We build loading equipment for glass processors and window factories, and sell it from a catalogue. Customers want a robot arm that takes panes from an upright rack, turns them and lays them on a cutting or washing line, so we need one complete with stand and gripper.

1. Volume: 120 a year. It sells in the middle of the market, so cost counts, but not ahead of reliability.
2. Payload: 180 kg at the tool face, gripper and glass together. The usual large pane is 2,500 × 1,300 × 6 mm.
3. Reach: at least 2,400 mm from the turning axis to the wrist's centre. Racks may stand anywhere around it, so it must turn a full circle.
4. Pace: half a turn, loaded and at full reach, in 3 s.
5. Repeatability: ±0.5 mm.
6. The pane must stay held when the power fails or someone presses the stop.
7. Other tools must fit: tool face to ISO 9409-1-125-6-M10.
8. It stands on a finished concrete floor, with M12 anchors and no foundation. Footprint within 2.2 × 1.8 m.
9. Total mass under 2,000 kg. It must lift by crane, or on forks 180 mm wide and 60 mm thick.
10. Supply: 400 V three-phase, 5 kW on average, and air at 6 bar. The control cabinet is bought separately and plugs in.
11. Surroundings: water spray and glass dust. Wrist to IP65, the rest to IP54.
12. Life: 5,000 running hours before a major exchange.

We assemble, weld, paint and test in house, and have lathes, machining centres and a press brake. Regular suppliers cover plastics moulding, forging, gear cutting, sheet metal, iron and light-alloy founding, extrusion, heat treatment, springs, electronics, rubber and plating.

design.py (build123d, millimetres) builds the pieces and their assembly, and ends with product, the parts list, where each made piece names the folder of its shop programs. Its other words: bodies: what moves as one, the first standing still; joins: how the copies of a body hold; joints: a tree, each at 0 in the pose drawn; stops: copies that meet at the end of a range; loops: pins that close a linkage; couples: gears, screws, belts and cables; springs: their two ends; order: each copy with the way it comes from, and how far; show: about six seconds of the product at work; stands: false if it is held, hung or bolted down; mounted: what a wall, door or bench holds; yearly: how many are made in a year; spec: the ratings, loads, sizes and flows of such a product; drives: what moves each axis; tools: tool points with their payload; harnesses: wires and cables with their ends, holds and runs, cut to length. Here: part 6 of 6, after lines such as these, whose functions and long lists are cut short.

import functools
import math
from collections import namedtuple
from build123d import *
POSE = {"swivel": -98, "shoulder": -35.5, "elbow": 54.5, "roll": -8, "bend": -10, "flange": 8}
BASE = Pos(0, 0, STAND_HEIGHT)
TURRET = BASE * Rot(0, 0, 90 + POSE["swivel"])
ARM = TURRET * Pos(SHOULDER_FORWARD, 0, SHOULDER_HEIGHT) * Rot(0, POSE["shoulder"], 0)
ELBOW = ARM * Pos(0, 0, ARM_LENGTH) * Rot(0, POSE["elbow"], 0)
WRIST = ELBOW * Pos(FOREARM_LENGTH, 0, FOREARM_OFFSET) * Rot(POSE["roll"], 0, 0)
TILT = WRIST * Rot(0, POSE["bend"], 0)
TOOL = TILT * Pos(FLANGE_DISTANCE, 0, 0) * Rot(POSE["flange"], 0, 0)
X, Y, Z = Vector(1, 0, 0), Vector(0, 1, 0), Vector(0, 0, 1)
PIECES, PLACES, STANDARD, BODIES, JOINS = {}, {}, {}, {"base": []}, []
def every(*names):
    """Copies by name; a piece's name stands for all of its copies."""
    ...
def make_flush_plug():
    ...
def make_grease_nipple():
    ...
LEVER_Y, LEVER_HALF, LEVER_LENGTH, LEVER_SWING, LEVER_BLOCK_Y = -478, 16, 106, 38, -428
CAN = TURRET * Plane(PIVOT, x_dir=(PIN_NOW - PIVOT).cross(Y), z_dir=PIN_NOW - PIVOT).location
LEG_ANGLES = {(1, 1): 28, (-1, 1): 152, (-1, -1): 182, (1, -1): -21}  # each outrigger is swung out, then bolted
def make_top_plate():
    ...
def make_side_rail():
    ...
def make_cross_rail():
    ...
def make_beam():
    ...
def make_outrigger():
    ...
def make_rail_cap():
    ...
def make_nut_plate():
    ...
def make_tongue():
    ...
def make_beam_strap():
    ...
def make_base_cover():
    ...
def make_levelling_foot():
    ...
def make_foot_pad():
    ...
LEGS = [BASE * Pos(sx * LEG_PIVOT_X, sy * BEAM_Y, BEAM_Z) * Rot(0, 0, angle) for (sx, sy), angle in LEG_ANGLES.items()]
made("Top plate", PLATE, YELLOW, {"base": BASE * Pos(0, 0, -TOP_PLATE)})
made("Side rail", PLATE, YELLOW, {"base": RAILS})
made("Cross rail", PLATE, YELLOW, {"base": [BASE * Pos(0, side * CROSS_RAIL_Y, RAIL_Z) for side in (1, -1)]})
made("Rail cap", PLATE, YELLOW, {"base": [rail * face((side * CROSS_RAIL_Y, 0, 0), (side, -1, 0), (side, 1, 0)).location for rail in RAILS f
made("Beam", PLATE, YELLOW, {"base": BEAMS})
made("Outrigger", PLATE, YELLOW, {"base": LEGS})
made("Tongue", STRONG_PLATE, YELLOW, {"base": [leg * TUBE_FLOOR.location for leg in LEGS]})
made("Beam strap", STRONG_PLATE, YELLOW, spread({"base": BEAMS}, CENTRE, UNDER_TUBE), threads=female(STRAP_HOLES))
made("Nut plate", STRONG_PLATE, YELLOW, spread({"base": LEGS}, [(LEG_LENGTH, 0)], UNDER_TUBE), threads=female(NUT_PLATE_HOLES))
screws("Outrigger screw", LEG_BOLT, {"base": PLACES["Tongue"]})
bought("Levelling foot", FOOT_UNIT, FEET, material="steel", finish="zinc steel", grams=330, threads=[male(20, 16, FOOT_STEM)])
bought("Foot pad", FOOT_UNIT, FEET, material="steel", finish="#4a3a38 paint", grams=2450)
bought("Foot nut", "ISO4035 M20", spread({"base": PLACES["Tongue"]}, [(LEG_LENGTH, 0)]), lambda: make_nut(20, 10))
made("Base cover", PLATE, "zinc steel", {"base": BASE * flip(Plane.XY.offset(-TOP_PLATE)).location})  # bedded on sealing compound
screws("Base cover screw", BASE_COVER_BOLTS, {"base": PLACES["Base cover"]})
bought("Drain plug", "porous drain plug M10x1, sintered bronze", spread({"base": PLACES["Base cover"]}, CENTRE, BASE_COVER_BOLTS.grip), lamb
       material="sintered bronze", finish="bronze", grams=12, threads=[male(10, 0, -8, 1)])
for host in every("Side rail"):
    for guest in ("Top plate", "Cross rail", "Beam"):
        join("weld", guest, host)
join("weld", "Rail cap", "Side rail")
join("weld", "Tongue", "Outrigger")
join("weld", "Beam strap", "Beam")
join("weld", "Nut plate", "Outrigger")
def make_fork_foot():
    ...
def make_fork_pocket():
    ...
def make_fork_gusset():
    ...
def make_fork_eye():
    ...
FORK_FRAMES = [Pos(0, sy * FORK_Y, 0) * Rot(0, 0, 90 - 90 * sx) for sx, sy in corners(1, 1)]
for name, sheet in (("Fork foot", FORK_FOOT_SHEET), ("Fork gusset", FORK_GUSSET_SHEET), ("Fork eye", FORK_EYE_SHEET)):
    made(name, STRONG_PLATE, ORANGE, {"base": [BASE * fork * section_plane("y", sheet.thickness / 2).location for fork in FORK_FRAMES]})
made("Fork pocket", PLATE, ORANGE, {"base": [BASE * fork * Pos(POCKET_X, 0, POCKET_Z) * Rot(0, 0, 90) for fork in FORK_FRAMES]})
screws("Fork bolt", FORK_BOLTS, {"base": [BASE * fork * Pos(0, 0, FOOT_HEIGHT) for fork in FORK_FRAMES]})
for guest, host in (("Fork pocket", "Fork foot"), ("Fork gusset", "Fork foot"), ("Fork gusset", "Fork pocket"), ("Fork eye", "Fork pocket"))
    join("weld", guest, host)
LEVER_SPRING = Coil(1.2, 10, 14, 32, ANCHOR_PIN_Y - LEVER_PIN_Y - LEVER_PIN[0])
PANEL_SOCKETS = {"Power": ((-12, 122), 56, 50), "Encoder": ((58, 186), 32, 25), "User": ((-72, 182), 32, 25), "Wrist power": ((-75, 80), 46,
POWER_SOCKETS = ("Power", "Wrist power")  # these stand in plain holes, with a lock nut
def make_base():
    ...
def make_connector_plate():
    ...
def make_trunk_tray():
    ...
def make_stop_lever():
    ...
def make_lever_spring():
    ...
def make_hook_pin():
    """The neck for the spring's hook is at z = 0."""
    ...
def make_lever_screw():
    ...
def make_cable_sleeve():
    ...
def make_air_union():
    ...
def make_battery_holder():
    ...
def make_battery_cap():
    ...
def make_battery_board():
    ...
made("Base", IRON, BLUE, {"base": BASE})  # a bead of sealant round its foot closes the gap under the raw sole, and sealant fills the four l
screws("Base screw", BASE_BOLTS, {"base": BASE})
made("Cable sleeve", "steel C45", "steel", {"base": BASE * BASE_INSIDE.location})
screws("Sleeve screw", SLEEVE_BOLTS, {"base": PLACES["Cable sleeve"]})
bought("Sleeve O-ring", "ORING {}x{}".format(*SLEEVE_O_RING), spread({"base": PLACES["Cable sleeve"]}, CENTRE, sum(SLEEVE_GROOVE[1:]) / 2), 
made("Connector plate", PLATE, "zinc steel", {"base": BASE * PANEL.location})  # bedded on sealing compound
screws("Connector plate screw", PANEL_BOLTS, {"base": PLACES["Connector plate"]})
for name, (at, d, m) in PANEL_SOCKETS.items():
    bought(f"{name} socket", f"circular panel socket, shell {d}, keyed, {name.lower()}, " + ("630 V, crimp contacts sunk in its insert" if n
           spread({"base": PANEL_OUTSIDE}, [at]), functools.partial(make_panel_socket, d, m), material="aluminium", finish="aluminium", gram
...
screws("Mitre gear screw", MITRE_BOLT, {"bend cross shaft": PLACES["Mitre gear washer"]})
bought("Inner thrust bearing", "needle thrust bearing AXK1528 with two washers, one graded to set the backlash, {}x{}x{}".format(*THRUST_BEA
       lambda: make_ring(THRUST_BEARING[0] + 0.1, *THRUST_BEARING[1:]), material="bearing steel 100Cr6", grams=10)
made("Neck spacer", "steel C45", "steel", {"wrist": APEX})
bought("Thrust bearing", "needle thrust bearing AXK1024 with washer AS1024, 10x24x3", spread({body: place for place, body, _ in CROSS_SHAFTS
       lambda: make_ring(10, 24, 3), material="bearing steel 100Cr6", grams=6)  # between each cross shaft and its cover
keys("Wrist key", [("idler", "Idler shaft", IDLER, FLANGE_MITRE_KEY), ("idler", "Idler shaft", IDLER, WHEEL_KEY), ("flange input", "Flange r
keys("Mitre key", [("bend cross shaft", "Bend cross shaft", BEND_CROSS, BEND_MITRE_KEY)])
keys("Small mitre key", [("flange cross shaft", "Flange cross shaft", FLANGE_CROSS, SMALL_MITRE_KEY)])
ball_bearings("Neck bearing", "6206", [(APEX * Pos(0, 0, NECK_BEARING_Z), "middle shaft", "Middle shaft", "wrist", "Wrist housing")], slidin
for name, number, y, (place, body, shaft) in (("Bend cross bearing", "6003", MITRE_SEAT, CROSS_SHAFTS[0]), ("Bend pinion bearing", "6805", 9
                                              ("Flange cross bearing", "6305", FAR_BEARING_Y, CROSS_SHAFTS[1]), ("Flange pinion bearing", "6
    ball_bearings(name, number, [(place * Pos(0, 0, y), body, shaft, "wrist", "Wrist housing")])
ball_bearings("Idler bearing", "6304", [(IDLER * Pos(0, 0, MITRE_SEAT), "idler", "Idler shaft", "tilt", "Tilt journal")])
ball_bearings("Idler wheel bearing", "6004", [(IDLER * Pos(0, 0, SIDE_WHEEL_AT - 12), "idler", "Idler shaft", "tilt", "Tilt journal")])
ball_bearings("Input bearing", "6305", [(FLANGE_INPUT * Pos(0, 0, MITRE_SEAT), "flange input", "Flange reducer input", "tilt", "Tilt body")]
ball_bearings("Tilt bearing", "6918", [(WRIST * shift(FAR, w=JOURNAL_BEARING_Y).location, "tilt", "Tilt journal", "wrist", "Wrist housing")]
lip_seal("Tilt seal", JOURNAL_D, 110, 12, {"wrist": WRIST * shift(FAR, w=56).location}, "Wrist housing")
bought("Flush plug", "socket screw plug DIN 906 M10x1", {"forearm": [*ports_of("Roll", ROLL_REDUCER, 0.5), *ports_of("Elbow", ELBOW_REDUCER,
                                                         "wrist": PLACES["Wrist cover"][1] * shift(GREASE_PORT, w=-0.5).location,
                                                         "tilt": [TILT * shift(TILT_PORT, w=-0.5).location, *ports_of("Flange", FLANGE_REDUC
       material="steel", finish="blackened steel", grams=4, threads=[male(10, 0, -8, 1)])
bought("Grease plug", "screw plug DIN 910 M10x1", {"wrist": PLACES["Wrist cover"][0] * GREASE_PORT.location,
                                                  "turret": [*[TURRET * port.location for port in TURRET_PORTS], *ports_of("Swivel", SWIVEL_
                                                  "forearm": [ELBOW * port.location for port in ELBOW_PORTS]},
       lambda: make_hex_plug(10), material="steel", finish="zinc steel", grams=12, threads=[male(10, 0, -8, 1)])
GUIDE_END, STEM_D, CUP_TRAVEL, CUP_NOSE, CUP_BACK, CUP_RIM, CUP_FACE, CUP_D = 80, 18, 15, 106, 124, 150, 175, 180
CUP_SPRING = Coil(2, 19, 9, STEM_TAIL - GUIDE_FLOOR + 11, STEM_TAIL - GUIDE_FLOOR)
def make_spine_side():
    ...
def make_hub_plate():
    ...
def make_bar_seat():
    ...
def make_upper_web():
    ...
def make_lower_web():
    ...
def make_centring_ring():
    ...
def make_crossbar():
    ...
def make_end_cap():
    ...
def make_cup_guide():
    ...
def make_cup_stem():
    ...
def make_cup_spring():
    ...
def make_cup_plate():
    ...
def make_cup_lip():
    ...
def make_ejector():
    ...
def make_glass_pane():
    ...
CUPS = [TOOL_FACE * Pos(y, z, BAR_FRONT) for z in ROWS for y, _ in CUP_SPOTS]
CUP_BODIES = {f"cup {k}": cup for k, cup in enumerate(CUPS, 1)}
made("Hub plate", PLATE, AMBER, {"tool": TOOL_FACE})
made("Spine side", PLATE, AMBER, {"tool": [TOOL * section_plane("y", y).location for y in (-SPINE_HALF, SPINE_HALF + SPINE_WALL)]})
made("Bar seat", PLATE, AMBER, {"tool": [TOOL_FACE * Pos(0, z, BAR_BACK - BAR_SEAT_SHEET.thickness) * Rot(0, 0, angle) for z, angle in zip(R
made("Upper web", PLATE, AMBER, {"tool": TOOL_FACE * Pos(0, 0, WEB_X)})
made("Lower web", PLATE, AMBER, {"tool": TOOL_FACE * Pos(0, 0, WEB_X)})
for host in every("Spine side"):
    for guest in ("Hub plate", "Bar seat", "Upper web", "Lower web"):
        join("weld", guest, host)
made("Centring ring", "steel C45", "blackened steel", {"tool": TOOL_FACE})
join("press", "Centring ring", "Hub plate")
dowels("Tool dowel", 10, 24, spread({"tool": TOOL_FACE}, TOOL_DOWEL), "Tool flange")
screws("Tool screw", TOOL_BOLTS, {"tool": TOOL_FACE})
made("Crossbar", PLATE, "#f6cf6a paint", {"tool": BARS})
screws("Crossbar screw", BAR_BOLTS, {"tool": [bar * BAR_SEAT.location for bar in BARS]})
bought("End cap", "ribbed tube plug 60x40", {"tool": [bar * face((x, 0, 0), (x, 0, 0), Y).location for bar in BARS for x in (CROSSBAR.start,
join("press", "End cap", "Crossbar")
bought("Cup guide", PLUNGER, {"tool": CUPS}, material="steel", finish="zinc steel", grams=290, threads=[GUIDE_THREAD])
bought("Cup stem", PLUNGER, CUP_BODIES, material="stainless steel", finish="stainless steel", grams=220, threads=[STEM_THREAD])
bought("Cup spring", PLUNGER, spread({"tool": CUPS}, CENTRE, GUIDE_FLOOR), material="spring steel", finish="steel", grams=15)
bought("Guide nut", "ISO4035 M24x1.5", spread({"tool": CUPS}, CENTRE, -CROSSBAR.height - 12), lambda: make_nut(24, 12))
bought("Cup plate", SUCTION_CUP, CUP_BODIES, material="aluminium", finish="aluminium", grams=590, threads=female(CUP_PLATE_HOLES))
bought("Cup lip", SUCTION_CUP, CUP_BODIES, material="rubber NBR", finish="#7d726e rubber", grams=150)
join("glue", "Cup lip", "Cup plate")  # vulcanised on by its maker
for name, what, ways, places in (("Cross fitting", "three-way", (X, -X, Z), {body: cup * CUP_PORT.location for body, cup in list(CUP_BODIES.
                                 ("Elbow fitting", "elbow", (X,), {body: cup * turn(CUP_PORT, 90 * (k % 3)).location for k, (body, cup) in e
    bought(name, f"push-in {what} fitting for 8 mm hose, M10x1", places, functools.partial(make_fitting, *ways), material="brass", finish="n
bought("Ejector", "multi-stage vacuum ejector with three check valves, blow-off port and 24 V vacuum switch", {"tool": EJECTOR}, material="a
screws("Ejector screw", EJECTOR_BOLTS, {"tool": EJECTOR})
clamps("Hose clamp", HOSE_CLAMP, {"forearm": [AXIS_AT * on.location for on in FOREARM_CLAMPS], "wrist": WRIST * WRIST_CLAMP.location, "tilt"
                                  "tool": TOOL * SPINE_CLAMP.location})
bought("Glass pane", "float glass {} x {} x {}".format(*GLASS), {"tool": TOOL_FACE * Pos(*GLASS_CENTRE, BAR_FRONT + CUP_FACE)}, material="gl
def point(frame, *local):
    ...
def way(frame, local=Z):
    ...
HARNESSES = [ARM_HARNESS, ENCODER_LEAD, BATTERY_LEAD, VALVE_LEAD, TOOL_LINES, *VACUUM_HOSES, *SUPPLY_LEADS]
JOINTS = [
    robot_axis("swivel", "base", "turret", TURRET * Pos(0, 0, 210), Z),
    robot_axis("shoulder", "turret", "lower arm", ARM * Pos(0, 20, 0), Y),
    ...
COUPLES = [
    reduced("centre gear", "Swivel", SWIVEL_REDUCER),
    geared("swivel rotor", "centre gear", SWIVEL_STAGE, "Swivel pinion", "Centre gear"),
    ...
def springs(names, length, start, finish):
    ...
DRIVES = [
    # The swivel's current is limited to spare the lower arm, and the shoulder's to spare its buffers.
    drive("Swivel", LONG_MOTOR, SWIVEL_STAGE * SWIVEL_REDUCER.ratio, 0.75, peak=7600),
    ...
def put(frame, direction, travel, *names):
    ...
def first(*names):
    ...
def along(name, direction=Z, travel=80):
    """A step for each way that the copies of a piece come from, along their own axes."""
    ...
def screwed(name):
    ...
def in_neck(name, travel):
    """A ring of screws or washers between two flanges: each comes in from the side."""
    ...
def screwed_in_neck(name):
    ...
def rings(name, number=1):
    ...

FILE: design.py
def unit_parts(axis):
    return [f"{axis} reducer {part}" for part in ("case", "carrier", "input")]


def group(name, steps, frame, direction, travel):
    return [{"group": name, "steps": steps}, put(frame, direction, travel, f"@{name}")]


def motor_steps(axis, gear, *moves):
    seat, fitting = PLACES[f"{axis} stator"][0], along(gear, Z, 90)
    if axis == "Swivel":
        fitting = [*group("swivel pinion", [first(gear), put(seat, -Z, 90, *rings("Pinion bearing"))], seat, Z, 90), put(seat, Z, 55, "Pinion washer")]
    steps = [first(*[f"{axis} {part}" for part in ("stator", "rotor", "brake", "encoder")]), *fitting, *screwed(f"{axis} gear screw")]
    return [{"group": f"{axis.lower()} motor", "steps": steps}, sideways(seat, f"@{axis.lower()} motor", *moves), *screwed(f"{axis} motor screw")]


def sideways(frame, name, *moves):
    return {"put": every(name), "path": [way(frame, move) for move in moves]}


STAND_ORDER = [
    first("Beam"), put(BASE, -Z, 20, "Beam strap"), put(BASE, Z, 100, "Side rail"), put(BASE, Z, 100, "Cross rail"), *along("Rail cap"), put(BASE, Z, 100, "Top plate"),
    *[step for k, (leg, (sx, _)) in enumerate(zip(LEGS, LEG_ANGLES), 1) for step in group(f"outrigger {k}", [
        first(f"Outrigger-{k}"), put(leg, -X, 200, f"Tongue-{k}"), put(leg, -Z, 20, f"Nut plate-{k}"), put(leg, -Z, 110, f"Levelling foot-{k}", f"Foot pad-{k}"), put(leg, Z, 90, f"Foot nut-{k}")], BASE, X * sx, 180)],
    *screwed("Outrigger screw"),
    put(BASE, -Z, 30, "Base cover"), *screwed("Base cover screw"), *along("Drain plug", Z, 10),
]
SWIVEL_ORDER = [
    *group("swivel", [
        first("Turret"), put(BASE, -Z, 90, "Sleeve seal"),
        *group("swivel reducer", [first(*unit_parts("Swivel")), put(BASE, Z, 60, "Swivel O-ring"), put(BASE, Z, 50, "Centre gear"), *screwed("Centre gear screw"),
                                  put(BASE, Z, 30, *rings("Centre bearing")), put(BASE, -Z, 30, "Swivel dowel", "Deck O-ring")], BASE, -Z, 90),
        *screwed("Swivel case screw"), put(BASE, -Z, 220, "Base"), *screwed("Swivel hub screw"),
        *group("cable sleeve", [first("Cable sleeve"), {"put": every("Sleeve O-ring"), "in_place": "opened"}], BASE, -Z, 350), *screwed("Sleeve screw")], BASE, Z, 100),
    *screwed("Base screw"),
    *[step for k, fork in enumerate(FORK_FRAMES, 1) for step in group(f"fork bracket {k}", [
        first(f"Fork foot-{k}"), put(fork, X, 50, f"Fork pocket-{k}"), put(fork, X, 50, f"Fork gusset-{k}"), put(fork, Z, 50, f"Fork eye-{k}")], fork, X, 120)],
    *screwed("Fork bolt"), *motor_steps("Swivel", "Swivel pinion", Z * -140), *along("Dog pad", Z, 20), *screwed("Dog screw"),
    put(BASE, Z, 80, "Lever washer-1"), put(BASE, Z, 40, "Hook pin-2"), put(BASE, Z, 40, "Lever spring"),
    *group("stop lever", [first("Stop lever"), put(BASE, -Z, 20, "Hook pin-1")], BASE, Z, 80), put(BASE, Z, 80, "Lever washer-2"), *along("Lever screw"),
]
SHOULDER_ORDER = [
    *group("shoulder reducer", [first(*unit_parts("Shoulder")[:2]), put(ARM, -Y, 30, "Shoulder O-ring"), put(ARM, Y, 30, "Shoulder dowel")], ARM, Y, 100),
    *screwed("Shoulder case screw"), *along("Shoulder buffer"), *screwed("Buffer screw"), put(ARM, Y, 200, "Lower arm"), *screwed("Shoulder hub screw"),
    *motor_steps("Shoulder", "Shoulder reducer input", Z * -140),
    {"group": "balancer", "steps": [
        first("Balancer can"), put(CAN, Z, 100, "Rod bush"), put(CAN, Z, 20, "Rod wiper"), put(CAN, X, 120, "Grease nipple-4"),
        *along("Trunnion bearing"), put(CAN, -Z, 530, "Outer spring", "Middle spring", "Inner spring"),
        *group("piston", [first("Balancer rod"), put(CAN, -Z, 70, "Piston"), put(CAN, -Z, 40, "Piston nut")], CAN, -Z, 700),
        *group("rod eye", [first("Rod eye"), *along("Eye bearing"), put(EYE_AT, -Z, 10, "Eye seal-1"), put(EYE_AT, Z, 10, "Eye seal-2")], CAN, Z, 50), put(CAN, -Z, 50, "Balancer cap"), *screwed("Cap screw"), *along("Cap stud", Z, 30), *along("Cap nut", Z, 130)]},
    put(CAN, -Z, 700, "@balancer"), *along("Trunnion pin", Z, 60), *screwed("Trunnion screw"), *along("Clevis pin", Z, 100), *screwed("Clevis screw"), *along("Jack plug", Z, 15),
    *along("Grease nipple", Z, 10)[:-1], put(TURRET, Y, 80, "Cable riser"), *screwed("Riser screw"),
]
ELBOW_ORDER = [
    *group("elbow", [first("Elbow housing"), put(ELBOW, -X, 80, "Gear case seal"), put(ELBOW, -X, 20, "Motor plate dowel"),
                     *group("elbow reducer", [first(*unit_parts("Elbow")[:2]), put(ARM, -Y, 40, "Elbow O-ring"), put(ARM, Y, 30, "Elbow dowel")], ARM, Y, 130),
                     *screwed("Elbow case screw"), *group("elbow dog", [first("Elbow dog"), *along("Elbow pad", Z, 20), *screwed("Elbow pad screw")], ARM, Y, 70),
                     *screwed("Elbow dog screw")], ARM, -Y, 100),
    *screwed("Elbow hub screw"), *along("Hub cover"), *screwed("Hub cover screw"),
    put(ELBOW, X, 20, "Forearm dowel"), put(ELBOW, X, 50, "Forearm"), *in_neck("Forearm washer", 1), *screwed_in_neck("Forearm screw"),
    *group("roll reducer", [
        first(*unit_parts("Roll")), put(ELBOW, -X, 30, "Roll O-ring"), put(ELBOW, X, 20, "Roll dowel"), put(ELBOW, -X, 80, "Middle needle bearing-2"),
        *group("outer shaft", [first("Outer shaft"), put(ELBOW, -X, 60, "Middle needle bearing-1"), put(ELBOW, -X, 10, "Middle shaft seal"), put(ELBOW, Y, 10, "Shaft key-2")], ELBOW, -X, 60),
        *group("seal wall", [first("Seal wall"), put(ELBOW, X, 15, "Roll seal")], ELBOW, -X, 700)], ELBOW, X, 720), *screwed("Roll case screw"),
    put(ELBOW, -X, 80, *rings("Outer shaft bearing")), sideways(ELBOW, "Shaft key-1", Y * 4, X * -60), put(ELBOW, -X, 60, "Roll wheel"),
    *group("middle shaft", [first("Middle shaft"), put(ELBOW, X, 460, "Steady bush"), put(ELBOW, -X, 45, "Inner needle bearing-1"), put(ELBOW, X, 70, "Inner needle bearing-2"),
                            put(ELBOW, X, 20, "Inner needle bearing-3"), put(ELBOW, -X, 10, "Inner shaft seal"), put(ELBOW, Y, 10, "Shaft key-3"), put(ELBOW, -X, 30, "Bend wheel")], ELBOW, -X, 930),
    *group("inner shaft", [first("Inner shaft"), put(ELBOW, -X, 30, "Inner thrust washer"), put(ELBOW, Y, 10, "Shaft key-4"), put(ELBOW, -X, 30, "Flange wheel"),
                           put(ELBOW, -X, 20, *rings("Inner shaft bearing"))], ELBOW, -X, 950),
    put(ELBOW, X, 90, "Neck spacer"), put(ELBOW, X, 70, *rings("Neck bearing")), put(ELBOW, X, 50, "Middle mitre gear shim"), put(ELBOW, X, 25, "Inner thrust bearing"),
    put(ELBOW, Y, 10, "Middle gear key", "Shaft key-5"), put(ELBOW, X, 50, "Middle mitre gear"), *screwed("Middle gear screw"), put(ELBOW, X, 30, "Small mitre gear-1"),
    sideways(ELBOW, "Motor plate", X * -24, Z * 320), *screwed("Motor plate screw"), *motor_steps("Roll", "Roll pinion", Z * -60, X * 300), *motor_steps("Bend", "Bend pinion", Z * -140),
    *motor_steps("Flange", "Flange pinion", Z * -140), *motor_steps("Elbow", "Elbow reducer input", Z * -140),
]
# Both castings are warmed to 80 C, which opens their seats by more than the bearings' grip, so the shafts slide in with their bearings on.
# The bend mitre gear goes in through the open far cheek, in sight. The housing is screwed on while its fork is still empty.
# Side wheel and idler wheel are warmed to 120 C, and drawn home by a screw in the shaft's end, so no bearing takes the force.
WRIST_ORDER = [
    *group("wrist", [
        first("Wrist housing"),
        *group("bend cross shaft", [first("Bend cross shaft"), put(BEND_CROSS, -Z, 90, *rings("Bend pinion bearing")), put(BEND_CROSS, -Z, 45, *rings("Bend cross bearing")),
                                    put(BEND_CROSS, -Z, 30, "Mitre gear shim"), put(BEND_CROSS, X, 10, "Mitre key")], BEND_CROSS, Z, 110),
        put(WRIST, Y, 170, "Mitre gear"), put(WRIST, Y, 150, "Mitre gear washer"), put(WRIST, Y, 165, "Mitre gear screw"),
        *group("flange cross shaft", [first("Flange cross shaft"), put(FLANGE_CROSS, -Z, 90, *rings("Flange pinion bearing")), put(FLANGE_CROSS, -Z, 50, *rings("Flange cross bearing")),
                                      put(FLANGE_CROSS, -Z, 20, "Small mitre gear shim"), put(FLANGE_CROSS, X, 10, "Small mitre key"), put(FLANGE_CROSS, -Z, 20, "Small mitre gear-2")], FLANGE_CROSS, Z, 110),
        put(WRIST, Y, 70, "Tilt seal")], WRIST, X, 110),
    *screwed("Roll hub screw"),
    *group("tilt body", [
        first("Tilt body"),
        *group("flange reducer", [first(*unit_parts("Flange")), put(TILT, X, 20, "Flange dowel"), put(TILT, -X, 130, "Flange O-ring"), put(TILT, -X, 45, *rings("Input bearing")), put(TILT, -X, 30, "Flange mitre gear shim-2"),
                                  put(FLANGE_INPUT, X, 10, "Wrist key-3"), put(TILT, -X, 30, "Flange mitre gear-2"), put(TILT, X, 15, "Carrier cap")], TILT, X, 135),
        *screwed("Flange case screw"), put(TILT, X, 30, "Tool flange"), *screwed("Flange hub screw"), put(TILT, X, 30, "Tool dowel")], TILT, X, 200),
    *group("bend reducer", [first(*unit_parts("Bend")), put(WRIST, Y, 50, "Bend O-ring", "Bend dowel")], WRIST, -Y, 90), *screwed("Bend case screw"), *screwed("Bend hub screw"),
    *group("tilt journal", [
        first("Tilt journal"), put(WRIST, -Y, 60, *rings("Tilt bearing")),
        *group("idler", [first("Idler shaft"), put(IDLER, Z, 40, *rings("Idler wheel bearing")), put(IDLER, X, 10, "Wrist key-2")], IDLER, Z, 90), put(IDLER, -Z, 45, *rings("Idler bearing")),
        put(IDLER, -Z, 30, "Flange mitre gear shim-1"), sideways(IDLER, "Wrist key-1", X * 4, Z * -30), put(IDLER, -Z, 30, "Flange mitre gear-1")], WRIST, Y, 110),
    *screwed("Journal screw"), *along("Side wheel", Z, 30), *along("Idler wheel", Z, 30), *along("Thrust bearing", Z, 10), *along("Wrist cover"), *screwed("Wrist cover screw"),
    *along("Wrist stay", Z, 20), *screwed("Wrist stay screw"), *along("Clamp post", Z, 15),
    *along("Grease plug", Z, 10), *along("Flush plug", Z, 10),
]
SERVICE_ORDER = [
    *group("junction box", [first("Junction box"), *along("Tool standoff", -Z, 20), *along("Lid pillar"), *screwed("Pillar screw"),
                            *along("Inlet gland", Z, 20), *along("Outlet gland", Z, 20), *along("Gland nut", -Z, 12)], BOX, Z, 50),
    *screwed("Box screw"), *along("Tool board"), *screwed("Tool board screw"),
    *along("Hose pad", Z, 10), *screwed("Hose pad screw"), *along("Valve plate"), *screwed("Valve plate screw"),
    *along("Valve block"), *screwed("Valve screw"), *along("Harness stay"), *screwed("Stay screw"),
    *group("hose guide", [first("Hose guide"), *along("Guide grommet")], ELBOW, Z, 120), *screwed("Guide screw"), *along("Arm clamp", Z, 30), *screwed("Arm clamp screw"),
    *along("Branch clamp", Z, 30), *screwed("Branch clamp screw"),
    *group("connector plate", [first("Connector plate"), *along("Battery standoff", -Z, 20), put(BASE, -Y, 30, *[f"{name} socket" for name in PANEL_SOCKETS], "Air union", "Spare port plug", "Battery holder"),
                               put(BASE, Y, 20, *[f"{name} socket nut" for name in POWER_SOCKETS]), *screwed("Holder screw"), *screwed("Earth screw"), *along("Earth washer", Z, 15), *along("Earth nut", Z, 15),
                               *along("Battery board"), *screwed("Battery board screw"), put(BASE, Y, 30, "Trunk tray"), *screwed("Tray screw"),
                               put(BASE, Z, 30, "Trunk clamp-1"), put(BASE, Z, 55, *every("Trunk clamp screw")[:2])], BASE, -Y, 410),
    *screwed("Connector plate screw"), *[sideways(TURRET, copy, Y * out, Z * 200, Y * -600) for copy, out in zip(("Trunk clamp-2", *every("Trunk clamp screw")[2:]), (10, 58, 58))],
    *along("Backup cell", Z, 70), *along("Battery cap", Z, 10), put(BASE, -Y, 30, *[f"{name} plug" for name in PANEL_SOCKETS]),
]
CUP_FITTINGS = [name for k in range(3) for name in (f"Elbow fitting-{2 * k + 1}", f"Cross fitting-{k + 1}", f"Elbow fitting-{2 * k + 2}")]
GRIPPER_ORDER = [
    *group("spine", [first("Hub plate"), put(TOOL, -Y, 30, "Spine side-1"), put(TOOL, Y, 30, "Spine side-2"), put(TOOL, X, 90, "Bar seat"), put(TOOL, X, 30, "Upper web", "Lower web"),
                     put(TOOL, X, 160, "Centring ring")], TOOL, X, 60),
    *screwed("Tool screw"),
    *[step for k in range(3) for row in [slice(3 * k, 3 * k + 3)] for step in group(f"crossbar {k + 1}", [
        first(f"Crossbar-{k + 1}"), put(TOOL, -Y, 20, f"End cap-{2 * k + 1}"), put(TOOL, Y, 20, f"End cap-{2 * k + 2}"),
        *[put(TOOL, X, 80, *parts) for parts in zip(*[every(name)[row] for name in ("Cup guide", "Cup spring", "Cup stem")])], put(TOOL, -X, 20, *every("Guide nut")[row])], TOOL, X, 90)],
    *along("Crossbar screw"), put(TOOL, X, 20, "Ejector"), *screwed("Ejector screw"),
    *[step for k, fitting in enumerate(CUP_FITTINGS, 1) for step in group(f"cup {k}", [first(f"Cup plate-{k}", f"Cup lip-{k}"), put(TOOL, -X, 12, fitting)], TOOL, X, 40)],
    *along("Hose clamp", Z, 30)[::-1], *screwed("Hose clamp screw")[::-1],
    *group("lid", [first("Box lid"), put(BOX, -Z, 20, "Lid gasket")], BOX, Z, 30), *screwed("Lid screw"), put(TOOL, X, 50, "Glass pane"),
]


def pose(seconds, **angles):
    return {"move": {axis: angle - POSE[axis] for axis, angle in angles.items()}, "seconds": seconds}


SHOW = [
    pose(1.2, shoulder=-15, elbow=12, roll=0, bend=5, flange=0),
    pose(2.0, swivel=-10, shoulder=0, elbow=-5, roll=40, bend=50, flange=-30),
    pose(2.0, swivel=85, shoulder=38, elbow=-8, roll=0, bend=60, flange=90),
    pose(2.0, swivel=-10, shoulder=0, elbow=-5, roll=0, bend=45, flange=0),
    pose(2.0, **POSE),
]


def copies(name, shape=None):
    shape = shape or STANDARD[name]()
    return [place * shape for place in PLACES[name]]


if __name__ == "__main__":
    assembly = Compound(children=[
        *copies("Top plate", make_top_plate()),  # Top plate
        *copies("Side rail", make_side_rail()),  # Side rail
        *copies("Cross rail", make_cross_rail()),  # Cross rail
        *copies("Rail cap", make_rail_cap()),  # Rail cap
        *copies("Beam", make_beam()),  # Beam
        *copies("Outrigger", make_outrigger()),  # Outrigger
        *copies("Tongue", make_tongue()),  # Tongue
        *copies("Beam strap", make_beam_strap()),  # Beam strap
        *copies("Nut plate", make_nut_plate()),  # Nut plate
        *copies("Outrigger screw"),  # Outrigger screw
        *copies("Levelling foot", make_levelling_foot()),  # Levelling foot
        *copies("Foot pad", make_foot_pad()),  # Foot pad
        *copies("Foot nut"),  # Foot nut
        *copies("Base cover", make_base_cover()),  # Base cover
        *copies("Base cover screw"),  # Base cover screw
        *copies("Drain plug"),  # Drain plug
        *copies("Fork foot", make_fork_foot()),  # Fork foot
        *copies("Fork gusset", make_fork_gusset()),  # Fork gusset
        *copies("Fork eye", make_fork_eye()),  # Fork eye
        *copies("Fork pocket", make_fork_pocket()),  # Fork pocket
        *copies("Fork bolt"),  # Fork bolt
        *copies("Base", make_base()),  # Base
        *copies("Base screw"),  # Base screw
        *copies("Cable sleeve", make_cable_sleeve()),  # Cable sleeve
        *copies("Sleeve screw"),  # Sleeve screw
        *copies("Sleeve O-ring"),  # Sleeve O-ring
        *copies("Connector plate", make_connector_plate()),  # Connector plate
        *copies("Connector plate screw"),  # Connector plate screw
        *copies("Power socket"),  # Power socket
        *copies("Power plug"),  # Power plug
        *copies("Power socket nut"),  # Power socket nut
        *copies("Encoder socket"),  # Encoder socket
        *copies("Encoder plug"),  # Encoder plug
        *copies("User socket"),  # User socket
        *copies("User plug"),  # User plug
        *copies("Wrist power socket"),  # Wrist power socket
        *copies("Wrist power plug"),  # Wrist power plug
        *copies("Wrist power socket nut"),  # Wrist power socket nut
        *copies("Air union", make_air_union()),  # Air union
        *copies("Spare port plug"),  # Spare port plug
        *copies("Battery holder", make_battery_holder()),  # Battery holder
        *copies("Battery cap", make_battery_cap()),  # Battery cap
        *copies("Backup cell"),  # Backup cell
        *copies("Holder screw"),  # Holder screw
        *copies("Earth screw"),  # Earth screw
        *copies("Earth washer"),  # Earth washer
        *copies("Earth nut"),  # Earth nut
        *copies("Battery board", make_battery_board()),  # Battery board
        *copies("Battery standoff"),  # Battery standoff
        *copies("Battery board screw"),  # Battery board screw
        *copies("Trunk tray", make_trunk_tray()),  # Trunk tray
        *copies("Tray screw"),  # Tray screw
        *copies("Stop lever", make_stop_lever()),  # Stop lever
        *copies("Lever washer"),  # Lever washer
        *copies("Lever screw", make_lever_screw()),  # Lever screw
        *copies("Hook pin", make_hook_pin()),  # Hook pin
        *copies("Lever spring", make_lever_spring()),  # Lever spring
        *copies("Turret", make_turret()),  # Turret
        *copies("Swivel reducer case"),  # Swivel reducer case
        *copies("Swivel reducer carrier"),  # Swivel reducer carrier
        *copies("Swivel reducer input"),  # Swivel reducer input
        *copies("Swivel O-ring"),  # Swivel O-ring
        *copies("Swivel case screw"),  # Swivel case screw
        *copies("Swivel hub screw"),  # Swivel hub screw
        *copies("Swivel dowel"),  # Swivel dowel
        *copies("Deck O-ring"),  # Deck O-ring
        *copies("Centre gear", make_centre_gear()),  # Centre gear
        *copies("Centre gear screw"),  # Centre gear screw
        *copies("Centre bearing inner"),  # Centre bearing inner
        *copies("Centre bearing outer"),  # Centre bearing outer
        *copies("Sleeve seal"),  # Sleeve seal
        *copies("Swivel stator"),  # Swivel stator
        *copies("Swivel rotor"),  # Swivel rotor
        *copies("Swivel brake"),  # Swivel brake
        *copies("Swivel encoder"),  # Swivel encoder
        *copies("Swivel pinion", make_swivel_pinion()),  # Swivel pinion
        *copies("Pinion washer", make_pinion_washer()),  # Pinion washer
        *copies("Swivel gear screw"),  # Swivel gear screw
        *copies("Pinion bearing inner"),  # Pinion bearing inner
        *copies("Pinion bearing outer"),  # Pinion bearing outer
        *copies("Dog pad", make_dog_pad()),  # Dog pad
        *copies("Dog screw"),  # Dog screw
        *copies("Shoulder buffer"),  # Shoulder buffer
        *copies("Buffer screw"),  # Buffer screw
        *copies("Cable riser", make_cable_riser()),  # Cable riser
        *copies("Riser screw"),  # Riser screw
        *copies("Trunk clamp"),  # Trunk clamp
        *copies("Trunk clamp screw"),  # Trunk clamp screw
        *copies("Lower arm", make_lower_arm()),  # Lower arm
        *copies("Shoulder stator"),  # Shoulder stator
        *copies("Shoulder rotor"),  # Shoulder rotor
        *copies("Shoulder brake"),  # Shoulder brake
        *copies("Shoulder encoder"),  # Shoulder encoder
        *copies("Shoulder reducer case"),  # Shoulder reducer case
        *copies("Shoulder reducer carrier"),  # Shoulder reducer carrier
        *copies("Shoulder reducer input"),  # Shoulder reducer input
        *copies("Shoulder O-ring"),  # Shoulder O-ring
        *copies("Shoulder case screw"),  # Shoulder case screw
        *copies("Shoulder gear screw"),  # Shoulder gear screw
        *copies("Shoulder hub screw"),  # Shoulder hub screw
        *copies("Shoulder dowel"),  # Shoulder dowel
        *copies("Hub cover", make_hub_cover()),  # Hub cover
        *copies("Hub cover screw"),  # Hub cover screw
        *copies("Balancer can", make_balancer_can()),  # Balancer can
        *copies("Balancer cap", make_balancer_cap()),  # Balancer cap
        *copies("Cap screw"),  # Cap screw
        *copies("Cap stud"),  # Cap stud
        *copies("Cap nut"),  # Cap nut
        *copies("Jack plug"),  # Jack plug
        *copies("Rod bush", make_rod_bush()),  # Rod bush
        *copies("Rod wiper"),  # Rod wiper
        *copies("Trunnion bearing"),  # Trunnion bearing
        *copies("Outer spring", make_outer_spring()),  # Outer spring
        *copies("Middle spring", make_middle_spring()),  # Middle spring
        *copies("Inner spring", make_inner_spring()),  # Inner spring
        *copies("Balancer rod", make_balancer_rod()),  # Balancer rod
        *copies("Piston", make_piston()),  # Piston
        *copies("Piston nut"),  # Piston nut
        *copies("Rod eye", make_rod_eye()),  # Rod eye
        *copies("Eye bearing"),  # Eye bearing
        *copies("Eye seal"),  # Eye seal
        *copies("Trunnion pin", make_trunnion_pin()),  # Trunnion pin
        *copies("Trunnion screw"),  # Trunnion screw
        *copies("Clevis pin", make_clevis_pin()),  # Clevis pin
        *copies("Clevis screw"),  # Clevis screw
        *copies("Grease nipple", make_grease_nipple()),  # Grease nipple
        *copies("Elbow housing", make_elbow_housing()),  # Elbow housing
        *copies("Elbow stator"),  # Elbow stator
        *copies("Elbow rotor"),  # Elbow rotor
        *copies("Elbow brake"),  # Elbow brake
        *copies("Elbow encoder"),  # Elbow encoder
        *copies("Elbow reducer case"),  # Elbow reducer case
        *copies("Elbow reducer carrier"),  # Elbow reducer carrier
        *copies("Elbow reducer input"),  # Elbow reducer input
        *copies("Elbow O-ring"),  # Elbow O-ring
        *copies("Elbow case screw"),  # Elbow case screw
        *copies("Elbow dog", make_elbow_dog()),  # Elbow dog
        *copies("Elbow dog screw"),  # Elbow dog screw
        *copies("Elbow pad"),  # Elbow pad
        *copies("Elbow pad screw"),  # Elbow pad screw
        *copies("Elbow gear screw"),  # Elbow gear screw
        *copies("Elbow hub screw"),  # Elbow hub screw
        *copies("Elbow dowel"),  # Elbow dowel
        *copies("Motor plate", make_motor_plate()),  # Motor plate
        *copies("Motor plate screw"),  # Motor plate screw
        *copies("Motor plate dowel"),  # Motor plate dowel
        *copies("Roll stator"),  # Roll stator
        *copies("Roll rotor"),  # Roll rotor
        *copies("Roll brake"),  # Roll brake
        *copies("Roll encoder"),  # Roll encoder
        *copies("Roll pinion", make_roll_pinion()),  # Roll pinion
        *copies("Outer shaft", make_outer_shaft()),  # Outer shaft
        *copies("Roll wheel", make_roll_wheel()),  # Roll wheel
        *copies("Roll gear screw"),  # Roll gear screw
        *copies("Bend stator"),  # Bend stator
        *copies("Bend rotor"),  # Bend rotor
        *copies("Bend brake"),  # Bend brake
        *copies("Bend encoder"),  # Bend encoder
        *copies("Bend pinion", make_bend_pinion()),  # Bend pinion
        *copies("Middle shaft", make_middle_shaft()),  # Middle shaft
        *copies("Bend wheel", make_bend_wheel()),  # Bend wheel
        *copies("Bend gear screw"),  # Bend gear screw
        *copies("Flange stator"),  # Flange stator
        *copies("Flange rotor"),  # Flange rotor
        *copies("Flange brake"),  # Flange brake
        *copies("Flange encoder"),  # Flange encoder
        *copies("Flange pinion", make_flange_pinion()),  # Flange pinion
        *copies("Inner shaft", make_inner_shaft()),  # Inner shaft
        *copies("Flange wheel", make_flange_wheel()),  # Flange wheel
        *copies("Flange gear screw"),  # Flange gear screw
        *copies("Swivel motor screw"),  # Swivel motor screw
        *copies("Shoulder motor screw"),  # Shoulder motor screw
        *copies("Elbow motor screw"),  # Elbow motor screw
        *copies("Roll motor screw"),  # Roll motor screw
        *copies("Bend motor screw"),  # Bend motor screw
        *copies("Flange motor screw"),  # Flange motor screw
        *copies("Shaft key"),  # Shaft key
        *copies("Middle gear key"),  # Middle gear key
        *copies("Outer shaft bearing inner"),  # Outer shaft bearing inner
        *copies("Outer shaft bearing outer"),  # Outer shaft bearing outer
        *copies("Inner shaft bearing inner"),  # Inner shaft bearing inner
        *copies("Inner shaft bearing outer"),  # Inner shaft bearing outer
        *copies("Inner thrust washer"),  # Inner thrust washer
        *copies("Inner needle bearing"),  # Inner needle bearing
        *copies("Middle shaft seal"),  # Middle shaft seal
        *copies("Inner shaft seal"),  # Inner shaft seal
        *copies("Steady bush"),  # Steady bush
        *copies("Gear case seal"),  # Gear case seal
        *copies("Junction box", make_junction_box()),  # Junction box
        *copies("Box screw"),  # Box screw
        *copies("Box lid", make_box_lid()),  # Box lid
        *copies("Lid gasket", make_lid_gasket()),  # Lid gasket
        *copies("Lid pillar", make_lid_pillar()),  # Lid pillar
        *copies("Pillar screw"),  # Pillar screw
        *copies("Lid screw"),  # Lid screw
        *copies("Inlet gland"),  # Inlet gland
        *copies("Outlet gland"),  # Outlet gland
        *copies("Gland nut"),  # Gland nut
        *copies("Tool board", make_tool_board()),  # Tool board
        *copies("Tool standoff"),  # Tool standoff
        *copies("Tool board screw"),  # Tool board screw
        *copies("Valve plate", make_valve_plate()),  # Valve plate
        *copies("Valve plate screw"),  # Valve plate screw
        *copies("Valve block", make_valve_block()),  # Valve block
        *copies("Valve screw"),  # Valve screw
        *copies("Harness stay", make_harness_stay()),  # Harness stay
        *copies("Stay screw"),  # Stay screw
        *copies("Arm clamp"),  # Arm clamp
        *copies("Arm clamp screw"),  # Arm clamp screw
        *copies("Branch clamp"),  # Branch clamp
        *copies("Branch clamp screw"),  # Branch clamp screw
        *copies("Forearm", make_forearm()),  # Forearm
        *copies("Forearm screw"),  # Forearm screw
        *copies("Forearm washer"),  # Forearm washer
        *copies("Forearm dowel"),  # Forearm dowel
        *copies("Seal wall", make_seal_wall()),  # Seal wall
        *copies("Roll seal"),  # Roll seal
        *copies("Hose guide", make_hose_guide()),  # Hose guide
        *copies("Guide screw"),  # Guide screw
        *copies("Hose pad", make_hose_pad()),  # Hose pad
        *copies("Hose pad screw"),  # Hose pad screw
        *copies("Guide grommet", make_guide_grommet()),  # Guide grommet
        *copies("Roll reducer case"),  # Roll reducer case
        *copies("Roll reducer carrier"),  # Roll reducer carrier
        *copies("Roll reducer input"),  # Roll reducer input
        *copies("Roll O-ring"),  # Roll O-ring
        *copies("Roll case screw"),  # Roll case screw
        *copies("Middle needle bearing"),  # Middle needle bearing
        *copies("Roll hub screw"),  # Roll hub screw
        *copies("Roll dowel"),  # Roll dowel
        *copies("Wrist housing", make_wrist_housing()),  # Wrist housing
        *copies("Wrist cover", make_wrist_cover()),  # Wrist cover
        *copies("Wrist cover screw"),  # Wrist cover screw
        *copies("Wrist stay", make_wrist_stay()),  # Wrist stay
        *copies("Wrist stay screw"),  # Wrist stay screw
        *copies("Tilt body", make_tilt_body()),  # Tilt body
        *copies("Clamp post", make_clamp_post()),  # Clamp post
        *copies("Tilt journal", make_tilt_journal()),  # Tilt journal
        *copies("Journal screw"),  # Journal screw
        *copies("Bend cross shaft", make_bend_cross_shaft()),  # Bend cross shaft
        *copies("Flange cross shaft", make_flange_cross_shaft()),  # Flange cross shaft
        *copies("Idler shaft", make_idler_shaft()),  # Idler shaft
        *copies("Side wheel", make_side_wheel()),  # Side wheel
        *copies("Idler wheel", make_idler_wheel()),  # Idler wheel
        *copies("Bend reducer case"),  # Bend reducer case
        *copies("Bend reducer carrier"),  # Bend reducer carrier
        *copies("Bend reducer input"),  # Bend reducer input
        *copies("Bend O-ring"),  # Bend O-ring
        *copies("Bend case screw"),  # Bend case screw
        *copies("Bend hub screw"),  # Bend hub screw
        *copies("Bend dowel"),  # Bend dowel
        *copies("Flange reducer case"),  # Flange reducer case
        *copies("Flange reducer carrier"),  # Flange reducer carrier
        *copies("Flange reducer input"),  # Flange reducer input
        *copies("Flange O-ring"),  # Flange O-ring
        *copies("Flange case screw"),  # Flange case screw
        *copies("Carrier cap"),  # Carrier cap
        *copies("Tool flange", make_tool_flange()),  # Tool flange
        *copies("Flange hub screw"),  # Flange hub screw
        *copies("Flange dowel"),  # Flange dowel
        *copies("Flange mitre gear", make_flange_mitre_gear()),  # Flange mitre gear
        *copies("Flange mitre gear shim"),  # Flange mitre gear shim
        *copies("Mitre gear", make_mitre_gear()),  # Mitre gear
        *copies("Mitre gear shim"),  # Mitre gear shim
        *copies("Middle mitre gear", make_middle_mitre_gear()),  # Middle mitre gear
        *copies("Middle mitre gear shim"),  # Middle mitre gear shim
        *copies("Small mitre gear", make_small_mitre_gear()),  # Small mitre gear
        *copies("Small mitre gear shim"),  # Small mitre gear shim
        *copies("Middle gear screw"),  # Middle gear screw
        *copies("Mitre gear washer"),  # Mitre gear washer
        *copies("Mitre gear screw"),  # Mitre gear screw
        *copies("Inner thrust bearing"),  # Inner thrust bearing
        *copies("Neck spacer", make_neck_spacer()),  # Neck spacer
        *copies("Thrust bearing"),  # Thrust bearing
        *copies("Wrist key"),  # Wrist key
        *copies("Mitre key"),  # Mitre key
        *copies("Small mitre key"),  # Small mitre key
        *copies("Neck bearing inner"),  # Neck bearing inner
        *copies("Neck bearing outer"),  # Neck bearing outer
        *copies("Bend cross bearing inner"),  # Bend cross bearing inner
        *copies("Bend cross bearing outer"),  # Bend cross bearing outer
        *copies("Bend pinion bearing inner"),  # Bend pinion bearing inner
        *copies("Bend pinion bearing outer"),  # Bend pinion bearing outer
        *copies("Flange cross bearing inner"),  # Flange cross bearing inner
        *copies("Flange cross bearing outer"),  # Flange cross bearing outer
        *copies("Flange pinion bearing inner"),  # Flange pinion bearing inner
        *copies("Flange pinion bearing outer"),  # Flange pinion bearing outer
        *copies("Idler bearing inner"),  # Idler bearing inner
        *copies("Idler bearing outer"),  # Idler bearing outer
        *copies("Idler wheel bearing inner"),  # Idler wheel bearing inner
        *copies("Idler wheel bearing outer"),  # Idler wheel bearing outer
        *copies("Input bearing inner"),  # Input bearing inner
        *copies("Input bearing outer"),  # Input bearing outer
        *copies("Tilt bearing inner"),  # Tilt bearing inner
        *copies("Tilt bearing outer"),  # Tilt bearing outer
        *copies("Tilt seal"),  # Tilt seal
        *copies("Flush plug", make_flush_plug()),  # Flush plug
        *copies("Grease plug"),  # Grease plug
        *copies("Hub plate", make_hub_plate()),  # Hub plate
        *copies("Spine side", make_spine_side()),  # Spine side
        *copies("Bar seat", make_bar_seat()),  # Bar seat
        *copies("Upper web", make_upper_web()),  # Upper web
        *copies("Lower web", make_lower_web()),  # Lower web
        *copies("Centring ring", make_centring_ring()),  # Centring ring
        *copies("Tool dowel"),  # Tool dowel
        *copies("Tool screw"),  # Tool screw
        *copies("Crossbar", make_crossbar()),  # Crossbar
        *copies("Crossbar screw"),  # Crossbar screw
        *copies("End cap", make_end_cap()),  # End cap
        *copies("Cup guide", make_cup_guide()),  # Cup guide
        *copies("Guide nut"),  # Guide nut
        *copies("Cup stem", make_cup_stem()),  # Cup stem
        *copies("Cup spring", make_cup_spring()),  # Cup spring
        *copies("Cup plate", make_cup_plate()),  # Cup plate
        *copies("Cup lip", make_cup_lip()),  # Cup lip
        *copies("Cross fitting"),  # Cross fitting

        *copies("Elbow fitting"),  # Elbow fitting
        *copies("Ejector", make_ejector()),  # Ejector
        *copies("Ejector screw"),  # Ejector screw
        *copies("Hose clamp"),  # Hose clamp
        *copies("Hose clamp screw"),  # Hose clamp screw
        *copies("Glass pane", make_glass_pane()),  # Glass pane
    ])

product = {
    "name": "Glass handling robot",
    "yearly": 120,
    "pieces": PIECES,
    "bodies": BODIES,
    "joins": JOINS,
    "joints": JOINTS,
    "couples": COUPLES,
    "drives": DRIVES,
    "loops": [{"between": ["balancer rod", "lower arm"], "at": point(CAN, 0, 0, EYE_Z), "axis": way(ARM, Y)}],
    "stops": [*[{"joint": body, "at": at, "between": [f"Cup stem-{k}", f"Cup guide-{k}"]} for k, body in enumerate(CUP_BODIES, 1) for at in (0, -CUP_TRAVEL)],
              *[{"joint": "stop lever", "at": side * LEVER_SWING, "between": ["Stop lever-1", "Base-1"]} for side in (-1, 1)]],
    "springs": [*springs(every("Outer spring", "Middle spring", "Inner spring"), SPRING_ROOM, "balancer rod", "balancer"), *springs(every("Lever spring"), LEVER_SPRING.fitted, "stop lever", "base"),
                *[spring for copy, body in zip(every("Cup spring"), CUP_BODIES) for spring in springs([copy], CUP_SPRING.fitted, "tool", body)]],
    "tools": [{"on": "Tool flange-1", "at": point(TOOL), "payload_kg": 180}],  # gripper and pane together
    "harnesses": HARNESSES,
    "order": STAND_ORDER + SWIVEL_ORDER + SHOULDER_ORDER + ELBOW_ORDER + WRIST_ORDER + SERVICE_ORDER + GRIPPER_ORDER,
    "show": SHOW,
    "stands": False,
    "mounted": every("Foot pad"),  # anchored to the floor: the stand's weight alone would not hold the arm at full reach
    "spec": {"grams": 1680000, "mates": [["Tool flange-1", "PCD 125"]], "volts": 400, "watts": 5000,
             # The two ends of the air's way; hoses, valves and ejector lie between them
             "flows": [{"of": "air", "bar": 6, "in": point(PLACES["Air union"][0], 0, 0, 24), "out": point(PLACES["Air union"][0], 0, 0, -12), "bore": 6.5},
                       {"of": "air", "bar": -0.6, "in": point(CUPS[0], 0, 0, CUP_RIM), "out": point(PLACES["Elbow fitting"][0], 16, 0, 16), "bore": 4}]},
}
